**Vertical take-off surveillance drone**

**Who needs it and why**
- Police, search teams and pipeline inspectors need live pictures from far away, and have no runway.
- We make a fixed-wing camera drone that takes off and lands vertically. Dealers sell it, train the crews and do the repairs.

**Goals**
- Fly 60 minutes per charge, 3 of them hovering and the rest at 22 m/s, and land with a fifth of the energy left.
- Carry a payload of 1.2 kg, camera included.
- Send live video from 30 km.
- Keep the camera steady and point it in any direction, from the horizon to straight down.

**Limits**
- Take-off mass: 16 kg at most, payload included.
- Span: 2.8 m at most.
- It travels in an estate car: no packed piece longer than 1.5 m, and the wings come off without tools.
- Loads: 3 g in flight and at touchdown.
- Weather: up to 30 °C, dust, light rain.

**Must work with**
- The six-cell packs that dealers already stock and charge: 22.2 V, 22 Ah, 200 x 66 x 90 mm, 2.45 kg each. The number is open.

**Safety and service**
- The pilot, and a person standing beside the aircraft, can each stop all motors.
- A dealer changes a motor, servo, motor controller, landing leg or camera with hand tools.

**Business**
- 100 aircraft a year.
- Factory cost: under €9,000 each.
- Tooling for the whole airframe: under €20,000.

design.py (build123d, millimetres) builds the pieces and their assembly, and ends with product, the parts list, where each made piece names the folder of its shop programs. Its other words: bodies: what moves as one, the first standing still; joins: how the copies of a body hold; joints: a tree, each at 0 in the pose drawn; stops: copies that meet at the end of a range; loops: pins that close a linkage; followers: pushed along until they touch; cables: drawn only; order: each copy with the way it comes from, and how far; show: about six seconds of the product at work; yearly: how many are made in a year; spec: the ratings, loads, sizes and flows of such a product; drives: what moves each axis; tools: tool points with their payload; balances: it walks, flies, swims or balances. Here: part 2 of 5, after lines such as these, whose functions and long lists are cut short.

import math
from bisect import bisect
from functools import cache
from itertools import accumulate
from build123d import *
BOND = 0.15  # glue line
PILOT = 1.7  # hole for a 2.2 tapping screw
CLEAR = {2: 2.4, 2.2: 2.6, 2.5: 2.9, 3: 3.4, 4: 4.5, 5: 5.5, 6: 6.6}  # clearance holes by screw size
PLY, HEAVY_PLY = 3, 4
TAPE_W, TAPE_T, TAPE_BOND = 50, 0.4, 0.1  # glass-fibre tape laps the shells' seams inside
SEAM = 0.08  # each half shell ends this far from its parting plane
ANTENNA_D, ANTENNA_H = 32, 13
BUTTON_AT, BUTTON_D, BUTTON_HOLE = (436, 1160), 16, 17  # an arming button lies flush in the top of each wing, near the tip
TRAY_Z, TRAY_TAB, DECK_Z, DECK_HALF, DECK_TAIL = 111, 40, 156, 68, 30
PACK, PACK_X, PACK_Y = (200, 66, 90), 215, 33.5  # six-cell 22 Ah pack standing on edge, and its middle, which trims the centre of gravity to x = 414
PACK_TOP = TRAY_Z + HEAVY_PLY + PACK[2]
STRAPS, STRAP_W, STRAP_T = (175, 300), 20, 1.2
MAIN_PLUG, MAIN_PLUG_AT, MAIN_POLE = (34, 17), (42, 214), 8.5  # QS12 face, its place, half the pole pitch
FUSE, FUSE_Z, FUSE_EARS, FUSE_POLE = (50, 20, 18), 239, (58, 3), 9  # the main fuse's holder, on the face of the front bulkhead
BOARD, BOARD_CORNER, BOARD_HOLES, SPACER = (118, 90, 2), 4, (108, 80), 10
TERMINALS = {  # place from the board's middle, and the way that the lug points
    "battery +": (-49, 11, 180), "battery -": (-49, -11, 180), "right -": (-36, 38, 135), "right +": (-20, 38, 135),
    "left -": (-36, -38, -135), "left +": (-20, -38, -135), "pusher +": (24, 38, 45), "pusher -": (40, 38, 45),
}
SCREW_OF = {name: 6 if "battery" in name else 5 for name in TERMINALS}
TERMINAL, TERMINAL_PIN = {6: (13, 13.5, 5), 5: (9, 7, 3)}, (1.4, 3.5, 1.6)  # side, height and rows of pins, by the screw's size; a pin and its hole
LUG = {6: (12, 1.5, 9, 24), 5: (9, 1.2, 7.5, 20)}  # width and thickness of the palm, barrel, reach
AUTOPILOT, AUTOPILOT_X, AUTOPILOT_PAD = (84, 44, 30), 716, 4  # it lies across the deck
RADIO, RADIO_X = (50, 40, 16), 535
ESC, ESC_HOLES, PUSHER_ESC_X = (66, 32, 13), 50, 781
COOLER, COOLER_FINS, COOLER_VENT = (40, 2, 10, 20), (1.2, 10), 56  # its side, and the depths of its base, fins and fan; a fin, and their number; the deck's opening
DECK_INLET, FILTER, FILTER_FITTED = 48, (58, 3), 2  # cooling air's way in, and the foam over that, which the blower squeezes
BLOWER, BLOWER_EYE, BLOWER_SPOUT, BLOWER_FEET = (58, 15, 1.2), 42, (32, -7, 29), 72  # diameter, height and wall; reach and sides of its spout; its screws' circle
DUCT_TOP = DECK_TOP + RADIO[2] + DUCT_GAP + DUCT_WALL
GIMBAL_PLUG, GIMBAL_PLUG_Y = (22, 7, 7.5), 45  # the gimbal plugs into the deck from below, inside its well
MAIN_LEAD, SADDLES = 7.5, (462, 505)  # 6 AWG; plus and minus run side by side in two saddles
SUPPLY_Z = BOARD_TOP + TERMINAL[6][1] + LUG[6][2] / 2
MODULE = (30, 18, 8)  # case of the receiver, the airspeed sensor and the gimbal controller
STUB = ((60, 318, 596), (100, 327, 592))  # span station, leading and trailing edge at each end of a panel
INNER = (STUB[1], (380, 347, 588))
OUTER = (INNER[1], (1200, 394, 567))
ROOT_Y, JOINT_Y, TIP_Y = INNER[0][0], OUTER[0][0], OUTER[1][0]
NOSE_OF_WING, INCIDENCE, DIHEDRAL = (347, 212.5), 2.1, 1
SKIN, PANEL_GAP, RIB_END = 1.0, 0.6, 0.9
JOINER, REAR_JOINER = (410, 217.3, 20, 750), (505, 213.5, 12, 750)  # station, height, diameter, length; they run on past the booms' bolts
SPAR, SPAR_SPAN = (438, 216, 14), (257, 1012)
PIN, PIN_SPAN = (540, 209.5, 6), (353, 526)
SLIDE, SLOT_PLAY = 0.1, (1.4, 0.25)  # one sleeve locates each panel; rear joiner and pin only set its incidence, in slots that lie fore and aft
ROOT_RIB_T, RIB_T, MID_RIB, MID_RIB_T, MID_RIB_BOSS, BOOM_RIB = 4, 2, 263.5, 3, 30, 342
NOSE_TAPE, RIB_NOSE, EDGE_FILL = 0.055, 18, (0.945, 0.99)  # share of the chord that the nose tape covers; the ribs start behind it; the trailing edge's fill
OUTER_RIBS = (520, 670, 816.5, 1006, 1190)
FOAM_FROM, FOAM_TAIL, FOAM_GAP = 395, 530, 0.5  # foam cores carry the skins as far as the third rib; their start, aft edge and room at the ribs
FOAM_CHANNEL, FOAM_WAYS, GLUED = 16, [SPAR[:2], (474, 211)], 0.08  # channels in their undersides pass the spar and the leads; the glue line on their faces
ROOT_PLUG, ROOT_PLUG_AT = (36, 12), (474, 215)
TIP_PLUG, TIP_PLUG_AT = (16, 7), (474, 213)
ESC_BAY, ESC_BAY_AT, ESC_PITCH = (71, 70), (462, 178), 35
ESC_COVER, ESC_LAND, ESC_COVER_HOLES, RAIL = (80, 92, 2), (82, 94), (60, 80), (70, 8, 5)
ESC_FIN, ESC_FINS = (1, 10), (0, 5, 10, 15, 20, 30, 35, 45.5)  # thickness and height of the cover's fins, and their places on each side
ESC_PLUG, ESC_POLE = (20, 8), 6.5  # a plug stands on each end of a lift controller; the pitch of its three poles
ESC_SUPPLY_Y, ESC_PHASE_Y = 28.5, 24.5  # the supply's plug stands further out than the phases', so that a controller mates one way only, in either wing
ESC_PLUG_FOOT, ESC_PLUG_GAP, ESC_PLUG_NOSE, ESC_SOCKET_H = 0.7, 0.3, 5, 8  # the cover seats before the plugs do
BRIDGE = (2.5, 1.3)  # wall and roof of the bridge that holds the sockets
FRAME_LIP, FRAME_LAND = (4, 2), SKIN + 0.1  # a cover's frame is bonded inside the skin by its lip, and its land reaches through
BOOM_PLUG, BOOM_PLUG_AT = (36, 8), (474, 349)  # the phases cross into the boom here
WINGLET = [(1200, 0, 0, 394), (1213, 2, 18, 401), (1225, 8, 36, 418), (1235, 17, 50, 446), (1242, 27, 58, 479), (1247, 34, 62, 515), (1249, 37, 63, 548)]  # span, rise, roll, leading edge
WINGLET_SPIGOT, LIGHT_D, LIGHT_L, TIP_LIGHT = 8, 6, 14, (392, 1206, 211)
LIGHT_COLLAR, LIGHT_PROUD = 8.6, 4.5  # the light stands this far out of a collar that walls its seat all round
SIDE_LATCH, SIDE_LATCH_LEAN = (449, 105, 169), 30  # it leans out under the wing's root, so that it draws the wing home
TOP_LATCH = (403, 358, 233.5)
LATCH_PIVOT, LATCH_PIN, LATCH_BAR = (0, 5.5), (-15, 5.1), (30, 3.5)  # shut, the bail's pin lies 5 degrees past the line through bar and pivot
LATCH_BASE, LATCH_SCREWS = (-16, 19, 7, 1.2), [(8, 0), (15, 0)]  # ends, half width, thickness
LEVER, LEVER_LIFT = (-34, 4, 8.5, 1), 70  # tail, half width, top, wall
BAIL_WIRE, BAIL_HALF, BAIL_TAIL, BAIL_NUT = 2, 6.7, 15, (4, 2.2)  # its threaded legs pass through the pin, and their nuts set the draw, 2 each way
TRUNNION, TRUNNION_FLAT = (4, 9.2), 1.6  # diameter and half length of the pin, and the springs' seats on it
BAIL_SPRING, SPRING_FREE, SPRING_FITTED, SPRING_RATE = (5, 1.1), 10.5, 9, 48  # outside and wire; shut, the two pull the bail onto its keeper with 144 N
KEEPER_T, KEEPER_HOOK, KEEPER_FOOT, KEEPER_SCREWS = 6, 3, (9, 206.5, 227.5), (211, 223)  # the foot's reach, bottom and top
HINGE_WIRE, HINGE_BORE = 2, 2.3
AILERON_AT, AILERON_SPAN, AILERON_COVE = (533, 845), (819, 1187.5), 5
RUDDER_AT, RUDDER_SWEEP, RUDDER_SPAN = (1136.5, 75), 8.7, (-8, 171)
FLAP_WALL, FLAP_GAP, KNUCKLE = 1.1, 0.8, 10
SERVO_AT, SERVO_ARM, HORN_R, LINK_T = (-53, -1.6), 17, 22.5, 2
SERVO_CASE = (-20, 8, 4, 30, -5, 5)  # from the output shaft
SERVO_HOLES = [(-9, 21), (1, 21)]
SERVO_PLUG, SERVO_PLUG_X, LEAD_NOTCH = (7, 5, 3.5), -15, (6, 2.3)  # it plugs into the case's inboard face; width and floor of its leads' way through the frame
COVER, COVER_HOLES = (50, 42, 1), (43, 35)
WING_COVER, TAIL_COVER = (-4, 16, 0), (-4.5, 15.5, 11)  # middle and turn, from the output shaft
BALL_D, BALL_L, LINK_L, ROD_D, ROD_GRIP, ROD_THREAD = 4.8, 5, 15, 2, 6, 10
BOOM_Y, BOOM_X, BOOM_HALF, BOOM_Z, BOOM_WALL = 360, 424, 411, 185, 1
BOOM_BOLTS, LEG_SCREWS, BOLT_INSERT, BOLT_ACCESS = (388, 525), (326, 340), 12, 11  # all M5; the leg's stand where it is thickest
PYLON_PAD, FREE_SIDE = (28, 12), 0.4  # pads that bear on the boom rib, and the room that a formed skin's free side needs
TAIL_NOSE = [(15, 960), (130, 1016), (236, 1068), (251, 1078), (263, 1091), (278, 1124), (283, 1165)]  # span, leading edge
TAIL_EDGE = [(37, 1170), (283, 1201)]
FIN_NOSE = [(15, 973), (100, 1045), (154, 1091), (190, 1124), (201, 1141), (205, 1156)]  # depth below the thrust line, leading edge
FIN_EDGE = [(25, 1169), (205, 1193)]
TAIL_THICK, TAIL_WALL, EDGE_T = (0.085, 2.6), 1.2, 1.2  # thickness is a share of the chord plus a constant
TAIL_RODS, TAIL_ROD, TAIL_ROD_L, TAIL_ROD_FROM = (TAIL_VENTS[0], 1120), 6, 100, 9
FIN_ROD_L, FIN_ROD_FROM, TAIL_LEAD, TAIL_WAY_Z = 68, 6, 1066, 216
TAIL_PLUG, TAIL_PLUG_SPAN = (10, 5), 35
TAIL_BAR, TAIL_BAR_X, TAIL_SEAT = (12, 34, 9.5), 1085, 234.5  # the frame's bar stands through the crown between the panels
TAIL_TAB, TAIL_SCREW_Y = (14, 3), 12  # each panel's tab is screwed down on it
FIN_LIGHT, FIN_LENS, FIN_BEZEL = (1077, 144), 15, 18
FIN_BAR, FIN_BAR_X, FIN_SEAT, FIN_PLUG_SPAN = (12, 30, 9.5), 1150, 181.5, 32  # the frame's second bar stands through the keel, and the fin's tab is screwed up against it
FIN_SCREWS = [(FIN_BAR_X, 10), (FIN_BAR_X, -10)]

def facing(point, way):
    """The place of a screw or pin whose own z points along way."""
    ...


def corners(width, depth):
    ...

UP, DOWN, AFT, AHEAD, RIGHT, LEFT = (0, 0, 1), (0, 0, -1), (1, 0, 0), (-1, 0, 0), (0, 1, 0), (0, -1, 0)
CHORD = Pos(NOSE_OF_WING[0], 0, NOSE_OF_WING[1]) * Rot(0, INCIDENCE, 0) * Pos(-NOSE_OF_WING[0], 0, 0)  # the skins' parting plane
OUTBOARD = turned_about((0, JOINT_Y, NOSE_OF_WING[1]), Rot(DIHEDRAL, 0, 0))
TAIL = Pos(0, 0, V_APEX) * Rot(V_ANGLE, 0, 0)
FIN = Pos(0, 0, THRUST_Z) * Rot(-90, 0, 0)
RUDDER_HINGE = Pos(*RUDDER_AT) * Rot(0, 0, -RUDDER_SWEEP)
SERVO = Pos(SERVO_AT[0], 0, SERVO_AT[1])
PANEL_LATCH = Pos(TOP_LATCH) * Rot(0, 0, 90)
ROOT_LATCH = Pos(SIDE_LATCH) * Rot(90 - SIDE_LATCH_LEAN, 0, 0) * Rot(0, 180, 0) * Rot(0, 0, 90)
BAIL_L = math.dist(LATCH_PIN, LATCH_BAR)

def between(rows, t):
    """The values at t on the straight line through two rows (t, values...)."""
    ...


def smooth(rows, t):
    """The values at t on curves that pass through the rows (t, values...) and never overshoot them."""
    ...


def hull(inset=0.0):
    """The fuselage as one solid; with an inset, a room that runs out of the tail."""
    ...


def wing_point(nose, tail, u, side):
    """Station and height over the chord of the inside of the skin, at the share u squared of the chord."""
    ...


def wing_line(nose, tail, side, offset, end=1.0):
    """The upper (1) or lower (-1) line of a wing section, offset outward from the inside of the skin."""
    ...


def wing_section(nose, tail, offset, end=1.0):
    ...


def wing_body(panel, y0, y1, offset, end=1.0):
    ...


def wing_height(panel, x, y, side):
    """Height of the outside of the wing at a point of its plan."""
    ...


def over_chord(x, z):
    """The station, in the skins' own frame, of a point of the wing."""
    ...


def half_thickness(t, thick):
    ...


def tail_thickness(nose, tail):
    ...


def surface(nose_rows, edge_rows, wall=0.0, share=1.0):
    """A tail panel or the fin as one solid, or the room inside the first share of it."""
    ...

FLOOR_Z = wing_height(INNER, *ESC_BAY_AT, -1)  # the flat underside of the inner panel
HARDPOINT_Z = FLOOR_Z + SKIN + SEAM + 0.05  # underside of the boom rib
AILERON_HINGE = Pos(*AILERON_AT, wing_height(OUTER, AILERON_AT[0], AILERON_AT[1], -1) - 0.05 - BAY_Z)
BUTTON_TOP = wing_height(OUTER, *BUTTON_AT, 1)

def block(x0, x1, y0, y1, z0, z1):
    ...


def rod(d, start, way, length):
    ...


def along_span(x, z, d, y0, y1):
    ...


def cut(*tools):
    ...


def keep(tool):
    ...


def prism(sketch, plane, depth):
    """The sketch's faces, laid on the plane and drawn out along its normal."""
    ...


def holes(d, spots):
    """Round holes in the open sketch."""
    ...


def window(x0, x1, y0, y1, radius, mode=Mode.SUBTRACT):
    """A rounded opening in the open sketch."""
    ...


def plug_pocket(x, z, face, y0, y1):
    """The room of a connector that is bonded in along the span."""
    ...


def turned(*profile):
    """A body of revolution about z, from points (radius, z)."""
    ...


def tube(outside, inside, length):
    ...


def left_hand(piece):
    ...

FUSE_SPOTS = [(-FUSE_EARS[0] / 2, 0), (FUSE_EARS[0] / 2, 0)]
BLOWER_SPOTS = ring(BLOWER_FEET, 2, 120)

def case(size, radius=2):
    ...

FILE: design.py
def make_battery_strap():
    width, height = 2 * PACK_Y + PACK[1], PACK_TOP - TRAY_Z
    with BuildPart() as part:
        with BuildSketch(Plane.YZ):
            RectangleRounded(width + 2 * STRAP_T, height + 2 * STRAP_T, STRAP_T)
            Rectangle(width, height, mode=Mode.SUBTRACT)
        extrude(amount=STRAP_W / 2, both=True)
        add(block(-12, 12, -9, 9, height / 2 + STRAP_T, height / 2 + 4))  # buckle
    return part.part


def socket_room(face):
    """What a plug's nose and key take of a socket whose mouth lies at z = 0."""
    return [Pos(0, 0, -5) * case((face[0] - 2.4, face[1] - 2.4, 5), 0.8), block(-face[0] / 2, 0, -0.6, 0.6, -4, 0)]


def socket(face, depth, flange=0.0):
    """A connector's socket: its mouth lies at z = 0, its body below."""
    with BuildPart() as part:
        add(Pos(0, 0, -depth) * case((*face, depth), 1))
        if flange:
            add(Pos(0, 0, -flange - 1.5) * case((face[0] + 8, face[1] + 4, 1.5), 1))
        cut(*socket_room(face))
    return part.part


def plug(face, depth):
    with BuildPart() as part:
        add([case((*face, depth), 1), Pos(0, 0, -4.5) * case((face[0] - 2.5, face[1] - 2.5, 5), 0.8)])
        chamfer(part.faces().sort_by(Axis.Z)[0].edges(), 0.5)
        add(block(0.3 - face[0] / 2, 0, -0.5, 0.5, -3.5, 1))
    return part.part


def blind_socket(face, depth):
    """A funnelled socket whose contact insert floats 1 each way; the insert is drawn centred."""
    with BuildPart() as part:
        add(Pos(0, 0, -depth) * case((*face, depth), 1))
        cut(Pos(0, 0, 2.5 - depth) * case((face[0] - 2.4, face[1] - 2.4, depth), 0.8))
        chamfer(part.faces().sort_by(Axis.Z)[-1].inner_wires()[0].edges(), 0.6)
    return part.part


def blind_plug(face, depth, reach, gap=0.0):
    """Its tapered nose has 0.2 of play on each side."""
    with BuildPart() as part:
        add([Pos(0, 0, gap) * case((*face, depth), 1), Pos(0, 0, -reach) * case((face[0] - 2.8, face[1] - 2.8, reach + gap + depth), 0.8)])
        chamfer(part.faces().sort_by(Axis.Z)[0].edges(), 0.7)
    return part.part


def make_main_socket():
    return socket(MAIN_PLUG, 16, 4 + PLY)


def make_main_plug():
    return plug(MAIN_PLUG, 16)


def make_gimbal_socket():
    return socket(GIMBAL_PLUG[:2], GIMBAL_PLUG[2], PLY)


def make_gimbal_plug():
    return plug(GIMBAL_PLUG[:2], GIMBAL_PLUG[2])


def make_main_fuse():
    """A bolt-down fuse in its holder, whose cover opens under the front hatch."""
    with BuildPart() as part:
        add([case(FUSE), case((FUSE_EARS[0] + 10, FUSE[1] - 6, FUSE_EARS[1]))])
        cut(*[rod(CLEAR[3], (*p, 0), UP, FUSE_EARS[1]) for p in FUSE_SPOTS])
    return part.part


def terminal_pins(d):
    side, _, rows = TERMINAL[d]
    pitch = (side - 1.8) / (rows - 1)
    return [tuple(place.position)[:2] for place in GridLocations(pitch, pitch, rows, rows).local_locations]


def make_power_board():
    with BuildPart() as part:
        with BuildSketch():
            RectangleRounded(*BOARD[:2], BOARD_CORNER)
            holes(3.2, corners(*BOARD_HOLES))
            holes(TERMINAL_PIN[2], [(x + u, y + v) for name, (x, y, _) in TERMINALS.items() for u, v in terminal_pins(SCREW_OF[name])])
        extrude(amount=BOARD[2])
    return part.part


def make_terminal(d):
    """A tapped brass block, whose pins are soldered through the board."""
    (side, height, _), (pin, length, _) = TERMINAL[d], TERMINAL_PIN
    with BuildPart() as part:
        add([case((side, side, height), 0.5), *[rod(pin, (*p, 0), DOWN, length) for p in terminal_pins(d)]])
        cut(rod(d, (0, 0, 1), UP, height))
    return part.part


def make_lug(d):
    width, palm, barrel, reach = LUG[d]
    with BuildPart() as part:
        with BuildSketch():
            with Locations((width / 4, 0)):
                SlotOverall(1.5 * width, width)
            holes(CLEAR[d], [(0, 0)])
        extrude(amount=palm)
        add(rod(barrel, (reach, 0, barrel / 2 + 0.1), AHEAD, reach - 0.8 * width))
    return part.part


def make_spacer():
    with BuildPart() as part:
        with BuildSketch():
            RegularPolygon(5.5 / 2, 6, major_radius=False)
            holes(3, [(0, 0)])
        extrude(amount=SPACER)
    return part.part


def make_autopilot_pad():
    with BuildPart() as part:
        with BuildSketch():
            RectangleRounded(*AUTOPILOT[:2], 4)
            window(-26, 26, -10, 10, 6)
        extrude(amount=AUTOPILOT_PAD)
    return part.part


def make_autopilot():
    length, width, height = AUTOPILOT
    with BuildPart() as part:
        add([case((length, width, 16), 3), case((38, 38, height), 5)])
        with Locations(*[(way * (length / 2 - 10), y, 16) for way in (-1, 1) for y in (-14, 0, 14)]):  # keyed sockets
            Box(5, 11, 6, mode=Mode.SUBTRACT)
    return part.part


def finned(size, spots, pitch, land):
    with BuildPart() as part:
        add(case(size, 3))
        with Locations((0, 0, size[2])), GridLocations(0, pitch, 1, int(size[1] / pitch) - 1):
            Box(size[0] - 2 * land, pitch / 2, 6, mode=Mode.SUBTRACT)
        for p in spots:
            cut(rod(3, (*p, 0), UP, 6))
    return part.part


ESC_SPOTS = [(-ESC_HOLES / 2, 0), (ESC_HOLES / 2, 0)]


def make_radio():
    return finned(RADIO, [], 5, 0)


def make_speed_controller():
    return finned(ESC, ESC_SPOTS, 4, (ESC[0] + ESC_PLUG[1] + 1) / 2 - ESC_PHASE_Y)


def make_blower():
    """It draws through its underside, at z = 0; its wheel is drawn fast in its case."""
    (d, high, wall), (reach, near, far) = BLOWER, BLOWER_SPOUT
    with BuildPart() as part:
        add([rod(d, (0, 0, 0), UP, high), block(0, reach, near, far, 0, high)])
        with BuildSketch(), PolarLocations(BLOWER_FEET / 2 - 4, len(BLOWER_SPOTS), 120):
            SlotCenterToCenter(8, 7)
        extrude(amount=6)
        add([rod(7, (*p, 0), DOWN, FILTER_FITTED) for p in BLOWER_SPOTS])
        cut(rod(d - 2 * wall, (0, 0, wall), UP, high - 2 * wall), block(0, reach, near + wall, far - wall, wall, high - wall), rod(BLOWER_EYE, (0, 0, 0), UP, wall))
        cut(*[rod(3, (*p, -FILTER_FITTED), UP, FILTER_FITTED + 6) for p in BLOWER_SPOTS])
        add([rod(22, (0, 0, 4), UP, high - wall - 4), rod(d - 9, (0, 0, high - 3), UP, 1)])
        with BuildSketch(Plane.XY.offset(high - 3)), PolarLocations(d / 2 - 7.5, 20):
            Rectangle(5, 0.8, rotation=25)
        extrude(amount=5.5 - high)
    return part.part


def make_cooler():
    """A heat sink with its fan, which hangs from z = 0; the fan's wheel is drawn fast in its frame."""
    (side, base, fins, depth), (fin, count) = COOLER, COOLER_FINS
    with BuildPart() as part:
        with BuildSketch():
            Rectangle(side, side)
            SlotCenterToCenter(ESC_HOLES, 8)
            holes(CLEAR[3], ESC_SPOTS)
        extrude(amount=-base)
        with BuildSketch(), GridLocations((side - fin) / (count - 1), 0, count, 1):
            Rectangle(fin, side)
        extrude(amount=-fins)
        with BuildSketch(Plane.XY.offset(-fins)):
            RectangleRounded(side, side, 3)
            Circle(side / 2 - 1, mode=Mode.SUBTRACT)
            Circle(9)
            with PolarLocations(13, 7):
                Rectangle(10, 1, rotation=20)
        extrude(amount=fins - depth)
    return part.part


def make_module():
    with BuildPart() as part:
        add(case(MODULE))
        with Locations((0, 0, MODULE[2])):
            Box(9, 4, 4, mode=Mode.SUBTRACT)
    return part.part


def make_arming_button():
    with BuildPart() as part:
        add([tube(BUTTON_D, 0, ANTENNA_H), rod(6, (0, 0, 0), DOWN, 3)])
        cut(Pos(0, 0, ANTENNA_H - 2) * tube(BUTTON_D - 3, BUTTON_D - 4, 2))
    return part.part


def make_wire_saddle():
    high = SUPPLY_Z - DUCT_TOP
    with BuildPart() as part:
        add([case((14, 14, 1.5)), rod(4, (0, 0, 0), UP, high - MAIN_LEAD / 2 - 1)])
        with BuildSketch(Plane.YZ), Locations((0, high)):
            SlotOverall(2 * MAIN_LEAD + 4.5, MAIN_LEAD + 4)
            SlotOverall(2 * MAIN_LEAD + 1, MAIN_LEAD + 0.5, mode=Mode.SUBTRACT)
        extrude(amount=2.5, both=True)
    return part.part


def make_radio_antenna():
    with BuildPart() as part:
        add([case((16, 16, 6)), rod(7, (0, 0, 6), UP, 56)])
    return part.part


# ======== Wing
SKIN_SPAN = {INNER: (ROOT_Y, JOINT_Y), OUTER: (JOINT_Y + PANEL_GAP, TIP_Y - 0.2)}
STUB_FACE = ROOT_Y - 0.3
WING_BAY = AILERON_HINGE * SERVO * Pos(*WING_COVER[:2])
BAY_WINDOW = (-17.5, 17.5, -18.5, 18.5)  # from the middle of the wing's servo cover
KEEPER_RIBS = [first + ROOT_RIB_T for first, _ in SKIN_SPAN.values()]  # the faces that the keepers stand on


def latch_point(latch, along, up):
    """Span and height of a point in a latch's middle plane."""
    return tuple((latch * Pos(along, 0, up)).position)[1:]


def skin_blank(panel, side):
    """An upper (1) or lower (-1) skin as it comes off the forming tool; it lies on its parting plane."""
    sections, (first, last) = [], SKIN_SPAN[panel]
    for y in (first + (last - first) * k / 12 for k in range(13)):
        outside, inside = (wing_line(*between(panel, y), side, offset) for offset in (SKIN, 0))
        edge, round_off = (inside @ 1 + Vector(x, 0, side * z) * SKIN for x, z in ((0.8, 0), (0.56 if side > 0 else 0.66, 0.55)))
        rim = [Edge.make_three_point_arc(outside @ 1, round_off, edge), Edge.make_line(edge, inside @ 1), inside, Edge.make_line(inside @ 0, outside @ 0)]
        sections.append(Pos(0, y, side * SEAM) * Wire([outside, *rim]))
    return Solid.make_loft(sections)


def skin_openings(panel, side):
    """What the router takes out of a skin, in plan."""
    low, high = lambda x: over_chord(x, FLOOR_Z), lambda x: over_chord(x, TOP_LATCH[2])
    slot, pad, keeper = KEEPER_T / 2 + 1, LATCH_BASE[2] + 1, ROOT_RIB_T + KEEPER_FOOT[0] + 1.5
    with BuildSketch() as sketch:
        if panel == OUTER:
            window(low(AILERON_AT[0] - AILERON_COVE), 620, AILERON_SPAN[0] - 1.5, AILERON_SPAN[1] + 1.5, 2, Mode.ADD)
        if panel == OUTER and side < 0:
            with Locations((low(WING_BAY.position.X), WING_BAY.position.Y)):
                RectangleRounded(COVER[0] + 0.8, COVER[1] + 0.8, 3.4)
        if panel == OUTER and side > 0:
            window(high(TOP_LATCH[0] - slot), high(TOP_LATCH[0] + slot), JOINT_Y - 8, JOINT_Y + PANEL_GAP + keeper, 2, Mode.ADD)
            with Locations((over_chord(BUTTON_AT[0], BUTTON_TOP), BUTTON_AT[1])):
                Circle(BUTTON_HOLE / 2)
        if panel == INNER and side > 0:
            window(high(TOP_LATCH[0] - pad), high(TOP_LATCH[0] + pad), BOOM_RIB - 1.5, JOINT_Y + 8, 2, Mode.ADD)
        if panel == INNER and side < 0:
            window(low(SIDE_LATCH[0] - slot), low(SIDE_LATCH[0] + slot), ROOT_Y - 8, ROOT_Y + keeper, 2, Mode.ADD)
            with Locations((low(BOOM_PLUG_AT[0]), BOOM_PLUG_AT[1])):
                RectangleRounded(BOOM_PLUG[0] + 3, BOOM_PLUG[1] + 3, 3)
            with Locations((low(ESC_BAY_AT[0]), ESC_BAY_AT[1])):
                RectangleRounded(ESC_LAND[0] + 0.8, ESC_LAND[1] + 0.8, 3.4)
            with Locations(*[(low(x), BOOM_Y) for x in BOOM_BOLTS]):
                SlotOverall(PYLON_PAD[0] + 1, PYLON_PAD[1] + 1, rotation=90)
    return sketch.sketch


@cache
def skin(panel, side):
    with BuildPart() as part:
        add(skin_blank(panel, side))
        cut(*prism(skin_openings(panel, side), Plane.XY.offset(-20), 60))
    return part.part


def make_inner_top_right():
    return skin(INNER, 1)


def make_inner_top_left():
    return left_hand(skin(INNER, 1))


def make_inner_bottom_right():
    return skin(INNER, -1)


def make_inner_bottom_left():
    return left_hand(skin(INNER, -1))


def make_outer_top_right():
    return skin(OUTER, 1)


def make_outer_top_left():
    return left_hand(skin(OUTER, 1))


def make_outer_bottom_right():
    return skin(OUTER, -1)


def make_outer_bottom_left():
    return left_hand(skin(OUTER, -1))


def rib_outline(panel, y, taped=True):
    """The inside of the wing at y, less the glue line and the room of the nose tape, as a sketch of x and z."""
    with BuildSketch() as sketch:
        add(Plane.XZ.to_local_coords(Face(CHORD * wing_section(*between(panel, y), -0.08, RIB_END))))
        if taped:
            window(300, between(panel, y)[0] + RIB_NOSE, 190, 240, 1)
    return sketch.sketch


@cache
def nose_tape(panel):
    """It lies round the inside of the leading edge, from the panel's first rib to its last."""
    ends = (ROOT_Y + ROOT_RIB_T + 1, BOOM_RIB - 1) if panel == INNER else (JOINT_Y + ROOT_RIB_T + 2, TIP_Y - WINGLET_SPIGOT - 1)
    sections = []
    for y in ends:
        lines = [wing_line(*between(panel, y), side, -TAPE_BOND - depth, NOSE_TAPE) for side in (1, -1) for depth in (0, TAPE_T)]
        sections.append(CHORD * Pos(0, y, 0) * Wire([*lines, *(Edge.make_line(a @ 1, b @ 1) for a, b in (lines[:2], lines[2:]))]))
    return Solid.make_loft(sections, ruled=True)


def make_inner_nose_tape_right():
    return nose_tape(INNER)


def make_inner_nose_tape_left():
    return left_hand(nose_tape(INNER))


def make_outer_nose_tape_right():
    return nose_tape(OUTER)


def make_outer_nose_tape_left():
    return left_hand(nose_tape(OUTER))


def edge_fill(panel):
    """The bead of filled epoxy that joins the skins along the trailing edge, as far as the aileron."""
    ends = SKIN_SPAN[INNER] if panel == INNER else (SKIN_SPAN[OUTER][0], AILERON_SPAN[0] - 2)
    rim = [(t, side) for side in (1, -1) for t in EDGE_FILL[::side]]
    return Solid.make_loft([CHORD * Pos(0, y, 0) * Wire.make_polygon([wing_point(*between(panel, y), math.sqrt(t), side) for t, side in rim]) for y in ends], ruled=True)


def make_inner_edge_fill_right():
    return edge_fill(INNER)


def make_inner_edge_fill_left():
    return left_hand(edge_fill(INNER))


def make_outer_edge_fill_right():
    return edge_fill(OUTER)


def make_outer_edge_fill_left():
    return left_hand(edge_fill(OUTER))


def sleeve_hole(x, z, d, *_):
    holes(d + 2 + 2 * BOND, [(x, z)])


def guide_slot(x, z, d, *_):
    """A slot in the open sketch that holds a rod's height and leaves its station free."""
    with Locations((x, z)):
        SlotOverall(d + SLOT_PLAY[0], d + SLOT_PLAY[1], mode=Mode.SUBTRACT)


def guide_way(x, z, d, mouth, depth):
    """The same slot as a room along the span, funnelled where the rod comes in."""
    way = math.copysign(1, depth)
    with BuildPart() as part:
        for y, flare in ((mouth - way, 2), (mouth, 2), (mouth + 2 * way, 0), (mouth + depth, 0)):
            with BuildSketch(Plane.XZ.offset(-y)), Locations((x, z)):
                SlotOverall(d + SLOT_PLAY[0] + flare, d + SLOT_PLAY[1] + flare)
        loft(ruled=True)
    return part.part


def make_root_rib():
    with BuildPart() as part:
        with BuildSketch(Plane.XZ):
            add(rib_outline(INNER, ROOT_Y + ROOT_RIB_T, False))
            holes(CLEAR[3], [(SIDE_LATCH[0], z) for z in KEEPER_SCREWS])
            sleeve_hole(*JOINER)
            guide_slot(*REAR_JOINER)
            with Locations(ROOT_PLUG_AT):
                Rectangle(ROOT_PLUG[0] + 2 * BOND, ROOT_PLUG[1] + 2 * BOND, mode=Mode.SUBTRACT)
            window(350, 393, 207.5, 223, 7)
            window(427, 440, 207.5, 225, 5)
            window(517, 540, 206.5, 213, 3)
        extrude(amount=ROOT_RIB_T / 2, both=True)
    return part.part


def make_mid_rib():
    """Its boss hands the outer spar's load on to the joiner."""
    drop, lean = (run * math.tan(math.radians(DIHEDRAL)) for run in (JOINT_Y - MID_RIB, MID_RIB_BOSS / 2))
    with BuildPart() as part:
        with BuildSketch(Plane.XZ):
            add(rib_outline(INNER, MID_RIB + MID_RIB_BOSS / 2))
            sleeve_hole(*JOINER)
            sleeve_hole(*REAR_JOINER)  # the rear joiner passes clear
            with Locations((SPAR[0], SPAR[1] - drop)):
                SlotOverall(SPAR[2] + 2 + 2 * BOND + lean, SPAR[2] + 2 + 2 * BOND, rotation=90, mode=Mode.SUBTRACT)
            window(451, 495, 207.5, 220, 4)
            window(368, 392, 209, 220, 5)
        extrude(amount=MID_RIB_BOSS / 2, both=True)
        cut(*[block(x0, x1, *sorted((side * MID_RIB_T / 2, side * MID_RIB_BOSS)), 190, 240) for side in (1, -1) for x0, x1 in ((300, JOINER[0] - 16), (SPAR[0] + 12, 600))])
    return part.part


def make_outer_root_rib():
    """The only rib that the spar and the pin are bonded in: the skins can grow along them as they warm."""
    with BuildPart() as part:
        with BuildSketch(Plane.XZ):
            add(rib_outline(OUTER, SKIN_SPAN[OUTER][0] + ROOT_RIB_T, False))
            holes(CLEAR[3], [(TOP_LATCH[0], z) for z in KEEPER_SCREWS])
            for x, z, d in (SPAR, PIN):
                holes(d + 2 * BOND, [(x, z)])
            with Locations(TIP_PLUG_AT):
                Rectangle(TIP_PLUG[0] + 2 * BOND, TIP_PLUG[1] + 2 * BOND, mode=Mode.SUBTRACT)
            for x0, x1, top in ((368, 395, 220), (411, 426, 226), (450, 461, 225), (487, 528, 215)):
                window(x0, x1, 208.5, top, 3)
        extrude(amount=ROOT_RIB_T / 2, both=True)
    return part.part


def outer_rib(y):
    hinge = (AILERON_HINGE.position.X, AILERON_HINGE.position.Z)
    with BuildPart() as part:
        with BuildSketch(Plane.XZ):
            add(rib_outline(OUTER, y + RIB_T / 2))
            if AILERON_SPAN[0] < y < AILERON_SPAN[1]:  # only a tongue reaches into the aileron
                window(hinge[0] - AILERON_COVE, 620, 190, 240, 0.5)
                with Locations((hinge[0] - 4, hinge[1])):
                    SlotCenterToCenter(8, 7)
            for (x, z, d), (_, end) in ((SPAR, SPAR_SPAN), (PIN, PIN_SPAN)):
                if y < end:
                    holes(d + SLOT_PLAY[1], [(x, z)])
            if y > AILERON_SPAN[0] - 3:
                holes(HINGE_WIRE + 0.2, [hinge])
            holes(8, [(between(OUTER, y)[0] + RIB_NOSE + 8, 214)])
            window(452, 492, 208.5, 216.5, 3.9)
        extrude(amount=RIB_T / 2, both=True)
    return part.part


def make_outer_rib_a():
    return outer_rib(OUTER_RIBS[0])


def make_outer_rib_b():
    return outer_rib(OUTER_RIBS[1])


def make_outer_rib_c():
    return outer_rib(OUTER_RIBS[2])


def make_outer_rib_d():
    return outer_rib(OUTER_RIBS[3])


def make_outer_rib_e():
    return outer_rib(OUTER_RIBS[4])


FOAM_BAYS = [(first + RIB_T / 2 + FOAM_GAP, last - RIB_T / 2 - FOAM_GAP) for first, last in zip((FOAM_FROM, *OUTER_RIBS), OUTER_RIBS[:3])]


def foam_nose(y):
    return between(OUTER, y)[0] + RIB_NOSE, y


@cache
def foam_core(bay):
    """Bonded to both skins, it keeps them from buckling between the ribs; the spar lies free in its channel."""
    first, last = FOAM_BAYS[bay]
    with BuildPart() as part:
        add(wing_body(OUTER, first, last, -GLUED, RIB_END))
        with BuildSketch(Plane.XY.offset(FLOOR_Z)):
            Polygon(foam_nose(first - 1), (FOAM_TAIL, first - 1), (FOAM_TAIL, last + 1), foam_nose(last + 1), align=None)
        extrude(amount=40, mode=Mode.INTERSECT)
        with BuildSketch(Plane.XZ), Locations(*[(x, z - FOAM_CHANNEL / 2) for x, z in FOAM_WAYS]):
            SlotCenterToCenter(FOAM_CHANNEL, FOAM_CHANNEL, rotation=90)
        extrude(amount=-TIP_Y, mode=Mode.SUBTRACT)
    return part.part


def make_foam_core_a_right():
    return foam_core(0)


def make_foam_core_a_left():
    return left_hand(foam_core(0))


def make_foam_core_b_right():
    return foam_core(1)


def make_foam_core_b_left():
    return left_hand(foam_core(1))


def make_foam_core_c_right():
    return foam_core(2)


def make_foam_core_c_left():
    return left_hand(foam_core(2))


@cache
def make_button_cup_right():
    """A post between the outer panel's skins, so that they don't give when the button is pressed; its lead comes in from behind."""
    (x, y), floor = BUTTON_AT, BUTTON_TOP - ANTENNA_H
    with BuildPart() as part:
        add(wing_body(OUTER, y - 13, y + 13, -GLUED, RIB_END))
        keep(rod(BUTTON_HOLE + 7, (x, y, 190), UP, 50))
        cut(rod(BUTTON_D + 2 * BOND, (x, y, floor), UP, 30), rod(10, (x, y, floor), DOWN, 20), block(x, x + 20, y - 3, y + 3, 190, floor))
    return part.part


def make_button_cup_left():
    return left_hand(make_button_cup_right())


COVE_X = AILERON_AT[0] - 8.5 - RIB_T


def cove_web(y0, y1):
    """The web that closes the wing ahead of the aileron."""
    ends = (y0 + RIB_T / 2, y1 - RIB_T / 2)
    inside = lambda y, side: (y, wing_height(OUTER, COVE_X + RIB_T, y, side) - side * (SKIN + 0.08))
    with BuildPart() as part:
        with BuildSketch(Plane.YZ):
            Polygon(inside(ends[0], -1), inside(ends[1], -1), inside(ends[1], 1), inside(ends[0], 1), align=None)
        extrude(amount=RIB_T / 2, both=True)
    return part.part


def make_inner_cove_web():
    return cove_web(*OUTER_RIBS[2:4])


def make_outer_cove_web():
    return cove_web(*OUTER_RIBS[3:5])


def latch_pad(x, y0, y1):
    """The pad that a latch draws the next panel's rib against."""
    return block(x - 6, x + 6, y0, y1, *KEEPER_FOOT[1:])


def keeper_heads(x, face):
    """Room in it for the heads of the keeper's screws."""
    return [along_span(x, z, 7, face - 2.3, face + 1) for z in KEEPER_SCREWS]

@cache
def make_boom_rib_right():
    """The hardpoint at the end of the inner panel: it takes the boom's bolts, both joiners and the outer panel's spar."""
    (x, _, top), (plug_x, plug_y), face = TOP_LATCH, BOOM_PLUG_AT, SKIN_SPAN[OUTER][0]
    with BuildPart() as part:
        add(wing_body(INNER, BOOM_RIB, JOINT_Y, -0.05, RIB_END))
        add([block(x - LATCH_BASE[2], x + LATCH_BASE[2], BOOM_RIB, JOINT_Y, top - 8, top), OUTBOARD * latch_pad(x, JOINT_Y - 2, face)])
        with BuildSketch(Plane.XY.offset(FLOOR_Z - 1)):
            window(356, BOOM_BOLTS[0] - 9, BOOM_RIB + 2, JOINT_Y - 4, 3, Mode.ADD)
            window(plug_x - 23, plug_x + 20, plug_y + BOOM_PLUG[1] / 2 + 2, JOINT_Y - 4, 3, Mode.ADD)
            with Locations(BOOM_PLUG_AT):
                Rectangle(BOOM_PLUG[0] + 2 * BOND, BOOM_PLUG[1] + 2 * BOND)
        extrude(amount=40, mode=Mode.SUBTRACT)
        cut(block(plug_x - 17, plug_x + 17, BOOM_RIB - 1, BOOM_Y, HARDPOINT_Z + 3, HARDPOINT_Z + 16), OUTBOARD * plug_pocket(*TIP_PLUG_AT, TIP_PLUG, JOINT_Y - 6, JOINT_Y + 2))
        cut(along_span(*JOINER[:2], JOINER[2] + 2 + 2 * BOND, BOOM_RIB - 1, JOINER[3] / 2 + 0.5), guide_way(*REAR_JOINER[:3], BOOM_RIB, REAR_JOINER[3] / 2 + 0.5 - BOOM_RIB))
        cut(OUTBOARD * along_span(*SPAR[:2], SPAR[2] + 2 + 2 * BOND, BOOM_RIB - 2, JOINT_Y + 2), OUTBOARD * guide_way(*PIN, JOINT_Y, BOOM_RIB - JOINT_Y - 2))
        cut(*[rod(6, (bolt, BOOM_Y, HARDPOINT_Z - 1), UP, BOLT_INSERT + 2) for bolt in BOOM_BOLTS], *[PANEL_LATCH * rod(4, (*p, 0), DOWN, 5) for p in LATCH_SCREWS])
        cut(*[OUTBOARD * room for room in keeper_heads(x, face)])
    return part.part


def make_boom_rib_left():
    return left_hand(make_boom_rib_right())


@cache
def make_wing_stub_right():
    """The fairing between the fuselage and the flat root of the wing, with the latch's seat under it."""
    y0, (foot, head) = STUB[0][0], (latch_point(ROOT_LATCH, u, 0) for u in LATCH_BASE[:2])
    with BuildPart() as part:
        add(wing_body(STUB, y0, STUB_FACE, SKIN + SEAM))
        cut(wing_body(STUB, y0 - 1, STUB_FACE - 3, -0.9, RIB_END))
        for x, z, d, _ in (JOINER, REAR_JOINER):
            add(block(x - d / 2 - 3, x + d / 2 + 3, y0 + 2, STUB_FACE - 1, FLOOR_Z + 1, wing_height(STUB, x + d / 2 + 3, ROOT_Y, 1) - 1.2))
            cut(along_span(x, z, d + 2 + 2 * BOND, y0 - 1, ROOT_Y))
        with BuildSketch(Plane.XZ.offset(-ROOT_Y)), Locations(ROOT_PLUG_AT):
            Rectangle(ROOT_PLUG[0] + 2 * BOND, ROOT_PLUG[1] + 2 * BOND)
        extrude(amount=5, mode=Mode.SUBTRACT)
        with BuildSketch(Plane.YZ.offset(SIDE_LATCH[0])):
            Polygon(foot, head, (STUB_FACE - 1, FLOOR_Z + 1), (y0, FLOOR_Z + 1), (y0, foot[1]), align=None)
        extrude(amount=LATCH_BASE[2] + 1, both=True)
        add(latch_pad(SIDE_LATCH[0], STUB_FACE - 4, ROOT_Y))
        cut(hull(-BOND), *keeper_heads(SIDE_LATCH[0], ROOT_Y), *[ROOT_LATCH * rod(4, (*p, 0), DOWN, 5) for p in LATCH_SCREWS])
    return part.part


def make_wing_stub_left():
    return left_hand(make_wing_stub_right())


def make_latch_base():
    first, last, half, plate = LATCH_BASE
    ears = LEVER[1] - LEVER[3] - 0.1
    with BuildPart() as part:
        with BuildSketch():
            window(first, last, -half, half, 2, Mode.ADD)
            holes(CLEAR[3], LATCH_SCREWS)
        extrude(amount=plate)
        add([block(-1.8, 1.8, -ears, ears, 0, LATCH_PIVOT[1]), along_span(*LATCH_PIVOT, 3.6, -ears, ears), along_span(*LATCH_PIVOT, BAIL_WIRE, -LEVER[1], LEVER[1])])
    return part.part


@cache
def make_latch_lever():
    """Shut, its sides lie on the base; lifted, its nose does."""
    tail, half, top, wall = LEVER
    plate, pivot, lift = LATCH_BASE[3], LATCH_PIVOT[1], math.radians(LEVER_LIFT)
    radius = pivot - plate
    nose = lambda z: ((radius + (z - pivot) * math.cos(lift)) / math.sin(lift), z)
    heel = nose(pivot - radius * math.cos(lift))
    with BuildPart() as part:
        with BuildSketch(Plane.XZ):
            with BuildLine():
                Polyline(heel, nose(top), (tail / 2, top), (tail, top - 2), (tail, top - 3.5), (LATCH_PIN[0] - 4, plate), (0, plate))
                RadiusArc((0, plate), heel, -radius)
            make_face()
            holes(BAIL_WIRE + 0.1, [LATCH_PIVOT])
            holes(TRUNNION[0] + 0.1, [LATCH_PIN])
        extrude(amount=half, both=True)
        cut(block(tail / 2 - 3, 10, wall - half, half - wall, 0, top - wall), block(2, 10, wall - half, half - wall, 0, top))
    return part.part


@cache
def make_panel_lever_right():
    """Its finger tab points aft."""
    with BuildPart() as part:
        add(make_latch_lever())
        with BuildSketch(Plane.YZ.offset(LEVER[0])):
            Polygon((-3, 3), (-6, 1), (-9, 1), (-20, 6.5), (-31, 4), (-31, 6.5), (-20, 9), (-8, 3.5), (-3, 6.5), align=None)
        extrude(amount=3)
    return part.part


def make_panel_lever_left():
    return left_hand(make_panel_lever_right())


def make_latch_bail():
    """A U of wire, drawn from the pin that its legs slide in."""
    with BuildPart() as part:
        with BuildLine() as path:
            FilletPolyline((-BAIL_TAIL, -BAIL_HALF), (BAIL_L, -BAIL_HALF), (BAIL_L, BAIL_HALF), (-BAIL_TAIL, BAIL_HALF), radius=1.5 * BAIL_WIRE)
        with BuildSketch(Plane((-BAIL_TAIL, -BAIL_HALF, 0), z_dir=AFT)):
            Circle(BAIL_WIRE / 2)
        sweep(path=path.line)
    return part.part


def make_latch_pin():
    d, half = TRUNNION
    with BuildPart() as part:
        add(along_span(0, 0, d, -half, half))
        for way in (1, -1):
            cut(block(-d, -TRUNNION_FLAT, *sorted((way * (LEVER[1] + 0.1), way * half)), -d, d), rod(BAIL_WIRE + 0.1, (-d, way * BAIL_HALF, 0), AFT, 2 * d))
    return part.part


def make_latch_spring():
    outside, wire = BAIL_SPRING
    return tube(outside, outside - 2 * wire, SPRING_FITTED)


def keeper(latch, rib, end):
    """The hook that a bail pulls on, at the bottom of its notch; its foot is screwed to the face of the rib, and ends inside the wing at the height end."""
    r, reach = BAIL_WIRE / 2 + 0.03, rib + KEEPER_FOOT[0]
    x, z = LATCH_BAR[0] + r - BAIL_WIRE / 2, LATCH_BAR[1]
    own = lambda u, w: latch_point(latch, u, w)
    level = own(x + 8, 0)[1]
    with BuildPart() as part:
        with BuildSketch(Plane.YZ):
            with BuildLine():
                Polyline(own(x, z + r), own(x + KEEPER_HOOK, z + r + 0.3), own(x + KEEPER_HOOK, z + 4), own(x - 6, z + 4), own(x - 6, 0), (rib, level), (rib, end), (reach, end), (reach, level), own(x + 8, 0), own(x + 8, z - r), own(x, z - r))
                ThreePointArc(own(x, z - r), own(x - r, z), own(x, z + r))
            make_face()
        extrude(amount=KEEPER_T / 2, both=True)
        cut(*[along_span(0, height, 3, rib, reach) for height in KEEPER_SCREWS])
    return part.part


def make_root_keeper():
    return keeper(ROOT_LATCH, KEEPER_RIBS[0], KEEPER_FOOT[2])


def make_panel_keeper():
    return keeper(OUTBOARD.inverse() * PANEL_LATCH, KEEPER_RIBS[1], KEEPER_FOOT[1])


def winglet_body(rows, offset, end=1.0):
    return Solid.make_loft([CHORD * Pos(0, y, rise) * Rot(roll, 0, 0) * wing_section(nose, OUTER[1][2], offset, end) for y, rise, roll, nose in rows])


@cache
def make_winglet_right():
    with BuildPart() as part:
        add(winglet_body(WINGLET, SKIN + SEAM))
        add(wing_body(OUTER, TIP_Y - WINGLET_SPIGOT, TIP_Y, -0.08, RIB_END))
        cut(winglet_body([(TIP_Y + 2, 0.1, 2, OUTER[1][1] + 2), *[(*row[:3], row[3] + row[2] / 5) for row in WINGLET[1:5]]], -0.5, 0.8))
        cut(*[along_span(x, 211.5, 8, TIP_Y - WINGLET_SPIGOT, TIP_Y + 4) for x in (456, 484)])  # for the light's lead and the powder
        add(Pos(LIGHT_PROUD, 0, 0) * rod(LIGHT_COLLAR, TIP_LIGHT, AFT, LIGHT_L - LIGHT_PROUD))
        cut(rod(LIGHT_D + 0.2, TIP_LIGHT, AFT, LIGHT_L + 8))
    return part.part


def make_winglet_left():
    return left_hand(make_winglet_right())


def make_light():
    with BuildPart() as part:
        add(rod(LIGHT_D, (0, 0, 0), DOWN, LIGHT_L))
        fillet(part.edges().sort_by(Axis.Z)[-1], LIGHT_D / 2 - 0.5)
    return part.part


def dowel(outside, inside, length):
    """A tube or rod, chamfered to find its hole."""
    r, bore, lead_in = outside / 2, inside / 2, 0.5
    return turned((bore, 0), (r - lead_in, 0), (r, lead_in), (r, length - lead_in), (r - lead_in, length), (bore, length))


def make_joiner():
    return dowel(JOINER[2], JOINER[2] - 4, JOINER[3])


def make_rear_joiner():
    return dowel(REAR_JOINER[2], REAR_JOINER[2] - 4, REAR_JOINER[3])


def make_spar():
    return dowel(SPAR[2], SPAR[2] - 4, SPAR_SPAN[1] - SPAR_SPAN[0])


def make_panel_pin():
    return dowel(PIN[2], 0, PIN_SPAN[1] - PIN_SPAN[0])


def make_sleeve(d, length):
    return tube(d + 2, d + SLIDE, length)


def make_root_socket():
    return blind_socket(ROOT_PLUG, 11)


def make_root_plug():
    return blind_plug(ROOT_PLUG, 11, 8, ROOT_Y - STUB_FACE)


def make_tip_socket():
    return blind_socket(TIP_PLUG, 9)


def make_tip_plug():
    return blind_plug(TIP_PLUG, 8, 6, PANEL_GAP)


def cover_frame(cover, corner, opening, spots, rails):
    """The cover bears on z = 0; rails give its screws their depth."""
    with BuildPart() as part:
        add([case((*cover[:2], FRAME_LAND), corner), Pos(0, 0, FRAME_LAND) * case((cover[0] + 2 * FRAME_LIP[0], cover[1] + 2 * FRAME_LIP[0], FRAME_LIP[1]), corner + FRAME_LIP[0]), *rails])
        with BuildSketch():
            window(*opening, 3, Mode.ADD)
            with Locations(*corners(*spots)):
                Circle(PILOT / 2)
        extrude(amount=FRAME_LAND + RAIL[2], mode=Mode.SUBTRACT)
    return part.part


ESC_MOUTH = ESC[2] + ESC_PLUG_FOOT + ESC_PLUG_GAP
ESC_PLUG_SPOTS = [(x, y) for y in (-ESC_SUPPLY_Y, ESC_PHASE_Y) for x in (-ESC_PITCH / 2, ESC_PITCH / 2)]


def controller_bridge(y):
    """It reaches from a rail over the controllers' ends, and holds a socket for each under its roof."""
    (width, depth), (wall, roof) = ESC_PLUG, BRIDGE
    half, top, edge = (ESC_PITCH + width) / 2 + BOND, ESC_MOUTH + ESC_SOCKET_H + BOND, y + depth / 2
    near, far = ((ESC_COVER_HOLES[1] + way * RAIL[1]) / 2 for way in (-1, 1))
    foot = FRAME_LAND + RAIL[2]  # it stands on the rail, above the holes of the cover's screws
    with BuildPart() as part:
        add(block(-half - wall, half + wall, y - depth / 2 - BOND - wall, edge, ESC_MOUTH, top + roof))
        with BuildSketch(Plane.YZ.offset(-half - wall), Plane.YZ.offset(half)):
            Polygon((near, foot), (far, foot), (far, ESC_MOUTH), (edge, top + roof), (edge, ESC_MOUTH), (near, ESC_MOUTH), align=None)
        extrude(amount=wall)
        cut(*[block(u - width / 2 - BOND, u + width / 2 + BOND, y - depth / 2 - BOND, edge, ESC_MOUTH, top) for u, _ in ESC_PLUG_SPOTS[2:]])
    return part.part


def make_controller_frame():
    """Its -y end lies toward the wing's root."""
    rails = [Pos(0, way * ESC_COVER_HOLES[1] / 2, FRAME_LAND) * case(RAIL) for way in (-1, 1)]
    bridges = [controller_bridge(ESC_PHASE_Y), left_hand(controller_bridge(ESC_SUPPLY_Y))]
    with BuildPart() as part:
        add([cover_frame(ESC_LAND, 3, [way * size / 2 for size in ESC_BAY for way in (-1, 1)], ESC_COVER_HOLES, rails), *bridges])
    return part.part


def make_controller_socket():
    return blind_socket(ESC_PLUG, ESC_SOCKET_H)


def make_controller_plug():
    return blind_plug(ESC_PLUG, ESC_PLUG_FOOT, ESC_PLUG_NOSE, ESC_PLUG_GAP)


def cover_section():
    """Points (y, z) round the extrusion of the controllers' cover."""
    half, base, (thick, high) = ESC_COVER[1] / 2, ESC_COVER[2], ESC_FIN
    fins = sorted({way * y for y in ESC_FINS for way in (1, -1)})
    comb = [(y + way * thick / 2, -base - depth) for y in fins for way in (-1, 1) for depth in (0, high)[::-way]]
    return [(half, 0), (-half, 0), *comb[1:-1]]


def make_controller_cover():
    """The lift controllers lie on it with heat paste; its fins stand in the open air under the wing, inboard of the boom."""
    with BuildPart() as part:
        with BuildSketch(Plane.YZ):
            Polygon(*cover_section(), align=None)
        extrude(amount=ESC_COVER[0] / 2, both=True)
        cut(*[rod(CLEAR[2.2], (*p, 0), DOWN, ESC_COVER[2]) for p in corners(*ESC_COVER_HOLES)], *[rod(CLEAR[3], (*p, 0), DOWN, ESC_COVER[2]) for p in corners(ESC_PITCH, ESC_HOLES)])
    return part.part


# ======== Control surfaces, drawn about their hinge
def flap_section(y, top, bottom, edge_x, edge_z, wall=0.0):
    nose = min(top, -bottom) - wall
    upper, lower = Vector(0, y, top - wall), Vector(0, y, bottom + wall)
    aft = edge_x * (1 - 2.2 * wall / (top - bottom - EDGE_T))
    rise = edge_z + ((top + bottom) / 2 - edge_z) * (1 - aft / edge_x)
    tips = [Vector(aft, y, rise + way * EDGE_T / 2) for way in (1, -1)]
    return Wire([Edge.make_three_point_arc(lower, (-nose, y, 0), upper), *(Edge.make_line(a, b) for a, b in zip([upper, *tips], [*tips, lower]))])


def flap(rows, knuckles, notch=None):
    """A hollow control surface between two rows (y, top, bottom, trailing edge x and z), with a slot for its horn."""
    (y0, *_), (y1, *_) = rows
    with BuildPart() as room:
        add(Solid.make_loft([flap_section(y, *between(rows, y), FLAP_WALL) for y in (y0 - 1, y1 + 1)], ruled=True))
        cut(*[block(-10, 4, y - KNUCKLE, y + KNUCKLE, -10, 10) for y in knuckles], block(-10, 17, -4, 4, -10, 10))
    with BuildPart() as part:
        add(Solid.make_loft([flap_section(*row) for row in rows], ruled=True))
        cut(room.part, along_span(0, 0, HINGE_BORE, y0 - 1, y1 + 1))
        slot = LINK_T / 2 + BOND
        cut(block(-HORN_EYE - BOND, HORN_FOOT[1] + BOND, -slot, slot, -10, 0), along_span(0, 0, 2 * (HORN_EYE + BOND), -slot, slot))
        if notch:
            cut(block(-10, 4.5, notch - RIB_T / 2 - 1, notch + RIB_T / 2 + 1, -10, 10))
    return part.part


HORN_FOOT, HORN_EYE = (4, 14), 3  # the hinge wire passes through the horn's eye


@cache
def make_aileron_right():
    x, y0, z = AILERON_HINGE.position
    rows = []
    for y in AILERON_SPAN:
        edge = (CHORD * Pos(between(OUTER, y)[1], 0, 0)).position
        rows.append((y - y0, wing_height(OUTER, x, y, 1) - z, wing_height(OUTER, x, y, -1) - z, edge.X - x, edge.Z - z - 0.4))
    return flap(rows, [y - y0 for y in (*AILERON_SPAN, OUTER_RIBS[3])], OUTER_RIBS[3] - y0)


def make_aileron_left():
    return left_hand(make_aileron_right())


def rudder_row(y):
    x, span, _ = (RUDDER_HINGE * Pos(0, y, 0)).position
    nose, tail = smooth(TAIL_NOSE, span)[0], between(TAIL_EDGE, span)[0]
    half = half_thickness((x - nose) / (tail - nose), tail_thickness(nose, tail))
    return y, half, -half, (tail - x) * math.cos(math.radians(RUDDER_SWEEP)), 0


@cache
def make_ruddervator_right():
    return flap([rudder_row(y) for y in RUDDER_SPAN], RUDDER_SPAN)


def make_ruddervator_left():
    return left_hand(make_ruddervator_right())


AILERON_WIRE = (OUTER_RIBS[2] - 3 - AILERON_AT[1], OUTER_RIBS[4] + RIB_T / 2 - AILERON_AT[1])
RUDDER_WIRE = (RUDDER_SPAN[0] - 20, RUDDER_SPAN[1] + 12)


def make_aileron_wire():
    return tube(HINGE_WIRE, 0, AILERON_WIRE[1] - AILERON_WIRE[0])


def make_ruddervator_wire():
    return tube(HINGE_WIRE, 0, RUDDER_WIRE[1] - RUDDER_WIRE[0])


def make_horn():
    front, back = HORN_FOOT
    with BuildPart() as part:
        with BuildSketch(Plane.XZ):
            with BuildLine():
                Polyline((front, -10), (0, -HORN_EYE), (0, 0), (back, 0), (back, -7))
                ThreePointArc((back, -7), (11.5, -19), (0, -HORN_R - 3))
                ThreePointArc((0, -HORN_R - 3), (-2.9, -HORN_R - 0.8), (-2.4, -HORN_R + 1.8))
                Line((-2.4, -HORN_R + 1.8), (front, -10))
            make_face()
            Circle(HORN_EYE)
            holes(HINGE_BORE, [(0, 0)])
            with Locations((7.3, -14.5)):
                SlotOverall(10, 5, rotation=55, mode=Mode.SUBTRACT)
            holes(ROD_D, [(0, -HORN_R)])
        extrude(amount=LINK_T / 2, both=True)
    return part.part


SERVO_SOCKET = Location(Plane((SERVO_PLUG_X, SERVO_CASE[2], 0), x_dir=UP, z_dir=LEFT))


def make_servo():
    with BuildPart() as part:
        add(block(*SERVO_CASE))
        chamfer(part.edges().filter_by(Axis.Y), 0.8)
        cut(along_span(0, 0, 4.1, 0, SERVO_CASE[2] + 6), *[rod(2, (x, y, SERVO_CASE[4]), UP, 10) for x, y in SERVO_HOLES])
        cut(*[SERVO_SOCKET * room for room in socket_room(SERVO_PLUG)])
    return part.part


def make_servo_plug():
    return plug(SERVO_PLUG[:2], SERVO_PLUG[2])


def make_servo_arm():
    with BuildPart() as part:
        with BuildSketch(Plane.XZ):
            Circle(3.5)
            with Locations((0, -SERVO_ARM / 2)):
                SlotCenterToCenter(SERVO_ARM, 5, rotation=90)
            holes(ROD_D, [(0, -SERVO_ARM)])
        extrude(amount=LINK_T / 2, both=True)
        add([along_span(0, 0, 6, 0, SERVO_CASE[2] - 0.2), along_span(0, 0, 4, 0, SERVO_CASE[2] + 5.8)])
    return part.part


def cover_place(x, y, turn):
    return Pos(x, y) * Rot(0, 0, turn)


def servo_cover(place):
    """A flat lid that carries the servo; drawn about the output shaft."""
    with BuildPart() as part:
        with BuildSketch():
            with Locations(cover_place(*place)):
                RectangleRounded(*COVER[:2], 3)
                with Locations(*corners(*COVER_HOLES)):
                    Circle(CLEAR[2.2] / 2, mode=Mode.SUBTRACT)
            holes(CLEAR[2], SERVO_HOLES)
            window(-8.5, 8.5, -1.6, 1.6, 1)
        extrude(amount=COVER[2] / 2, both=True)
    return part.part


def make_wing_servo_cover():
    return servo_cover(WING_COVER)


def make_tail_servo_cover():
    return servo_cover(TAIL_COVER)


def make_servo_frame():
    (width, floor), x = LEAD_NOTCH, SERVO_PLUG_X - WING_COVER[0]
    with BuildPart() as part:
        add(cover_frame(COVER, 3, BAY_WINDOW, COVER_HOLES, [Pos(0, 0, FRAME_LAND) * case((COVER[0] + 1, COVER[1] + 1, RAIL[2]), 3)]))
        cut(block(x - width / 2, x + width / 2, -COVER[1], COVER[1], floor, FRAME_LAND + RAIL[2]))  # at both ends, for either wing
    return part.part


def make_link_ball():
    with BuildPart() as part:
        Sphere(BALL_D / 2)
        Cylinder(1.6, BALL_L)
        Hole(ROD_D / 2 + 0.05)
    return part.part


def make_link_socket():
    with BuildPart() as part:
        Cylinder(3.5, 2.6)
        add([block(0, 6, -1.6, 1.6, -1.2, 1.2), rod(4.2, (5, 0, 0), AFT, LINK_L - 5)])
        Sphere(BALL_D / 2 + 0.03, mode=Mode.SUBTRACT)
        cut(rod(ROD_D, (LINK_L, 0, 0), AHEAD, ROD_GRIP + 2))
    return part.part


LINK_Y = (LINK_T + BALL_L) / 2
ARM_BALL, HORN_BALL = Vector(SERVO_AT[0], LINK_Y, SERVO_AT[1] - SERVO_ARM), Vector(0, LINK_Y, -HORN_R)
ROD_WAY = (HORN_BALL - ARM_BALL).normalized()
ROD_L = round((HORN_BALL - ARM_BALL).length - 2 * (LINK_L - ROD_GRIP))


def make_pushrod():
    return tube(ROD_D, 0, ROD_L)


# ======== Tail
def rod_webs(first, last):
    return [block(x - 4.5, x + 4.5, first, last + 2, -15, 15) for x in TAIL_RODS]


@cache
def make_tail_panel_right():
    bay, (y0, y1) = RUDDER_HINGE * SERVO, RUDDER_SPAN
    lid = bay * cover_place(*TAIL_COVER)
    low, cove = SERVO_CASE[4], rudder_row(y0)[1] + 0.6
    with BuildPart() as room:
        add(surface(TAIL_NOSE, TAIL_EDGE, TAIL_WALL, 0.84))
        cut(*rod_webs(0, TAIL_ROD_FROM + TAIL_ROD_L), RUDDER_HINGE * block(-cove - TAIL_WALL, 60, -80, y1 + 16, -15, 15))
        cut(lid * Pos(0, 0, -15) * case((COVER[0] + 3, COVER[1] + 3, 15 + low + 1.5), 3), *[lid * rod(6, (*p, -15), UP, 30) for p in corners(*COVER_HOLES)])
        cut(block(TAIL_LEAD - 7, TAIL_LEAD + 7, 0, TAIL_PLUG_SPAN + 9, -15, 15))
    with BuildPart() as tab:
        top, flank = TAIL_SEAT + TAIL_TAB[1], TAIL_BAR[1] / 2 + 1
        with BuildSketch(Plane.YZ.offset(TAIL_BAR_X)):
            Polygon((TAIL_SCREW_Y - 6, TAIL_SEAT), (TAIL_SCREW_Y - 6, top), (41, top), (25, 221), (flank, 225), (flank, TAIL_SEAT), align=None)
        extrude(amount=TAIL_TAB[0] / 2, both=True)
        cut(rod(CLEAR[3], (TAIL_BAR_X, TAIL_SCREW_Y, TAIL_SEAT), UP, TAIL_TAB[1]))
    with BuildPart() as part:
        add([surface(TAIL_NOSE, TAIL_EDGE), TAIL.inverse() * tab.part])
        cut(room.part)
        cut(RUDDER_HINGE * block(-3.8, 60, y0 - FLAP_GAP, y1 + FLAP_GAP, -15, 15))
        cut(RUDDER_HINGE * Solid.make_cone(cove, rudder_row(y1)[1] + 0.6, y1 - y0 + 2 * FLAP_GAP, Plane((0, y0 - FLAP_GAP, 0), z_dir=RIGHT)))
        cut(RUDDER_HINGE * along_span(0, 0, HINGE_WIRE + 0.2, -80, RUDDER_WIRE[1] + 0.5))
        cut(lid * Pos(0, 0, -15) * case((COVER[0] + 0.6, COVER[1] + 0.6, 15 + low), 3.3), *[lid * rod(PILOT, (*p, low), UP, 7) for p in corners(*COVER_HOLES)])
        cut(bay * block(SERVO_CASE[0] - 0.5, SERVO_CASE[1] + 0.5, -2.5, SERVO_CASE[3] + 0.5, -15, SERVO_CASE[5] + 0.3))
        cut(*[along_span(x, 0, TAIL_ROD + 2 * BOND, 0, TAIL_ROD_FROM + TAIL_ROD_L) for x in TAIL_RODS], plug_pocket(TAIL_LEAD, 0, TAIL_PLUG, 0, TAIL_PLUG_SPAN + 10))
        cut(TAIL.inverse() * hull(-BOND), block(900, 1300, 0, TAIL_NOSE[0][0] + 12, -20, 20))
    return part.part


def make_tail_panel_left():
    return left_hand(make_tail_panel_right())


def make_tail_socket():
    return blind_socket(TAIL_PLUG, 9)


def make_tail_plug():
    return blind_plug(TAIL_PLUG, 9, 6, 0.3)


@cache
def fin_body():
    return surface(FIN_NOSE, FIN_EDGE)


def fin_disc(radius):
    return rod(2 * radius, (*FIN_LIGHT, -15), UP, 30)


FIN_LAMP = facing((FIN_LIGHT[0] + 7.5, FIN_LIGHT[1] - 7.5, 0), (-1, 1, 0))
FIN_LAMP_HOLE = (LIGHT_D + 0.2, (0, 0, 0.3), DOWN, LIGHT_L + 6)


def make_fin():
    """Its tab is screwed to the tail frame's bar, and its light's plug mates as it slides home."""
    x, (length, width, _), low = FIN_BAR_X, FIN_BAR, FIN_SEAT - TAIL_TAB[1]
    with BuildPart() as room:
        add(surface(FIN_NOSE, FIN_EDGE, TAIL_WALL, 0.88))
        cut(*rod_webs(0, FIN_ROD_FROM + FIN_ROD_L), fin_disc(FIN_BEZEL + 2), block(TAIL_LEAD - 7, TAIL_LEAD + 7, 0, FIN_PLUG_SPAN + 9, -15, 15))
    with BuildPart() as part:
        add([fin_body(), FIN.inverse() * block(x - length / 2, x + length / 2, -width / 2, width / 2, low, FIN_SEAT)])
        cut(room.part)
        cut(plug_pocket(TAIL_LEAD, 0, TAIL_PLUG, 0, FIN_PLUG_SPAN + 10), *[FIN.inverse() * rod(CLEAR[3], (*p, low), UP, TAIL_TAB[1]) for p in FIN_SCREWS])
        cut(FIN.inverse() * block(x - length / 2 - 0.5, x + length / 2 + 0.5, -width, width, FIN_SEAT, FIN_SEAT + 20))
        cut(fin_disc(FIN_BEZEL + 0.1), FIN_LAMP * rod(*FIN_LAMP_HOLE), *[along_span(x, 0, TAIL_ROD + 2 * BOND, 0, FIN_ROD_FROM + FIN_ROD_L) for x in TAIL_RODS])
        cut(FIN.inverse() * hull(-BOND))
    return part.part
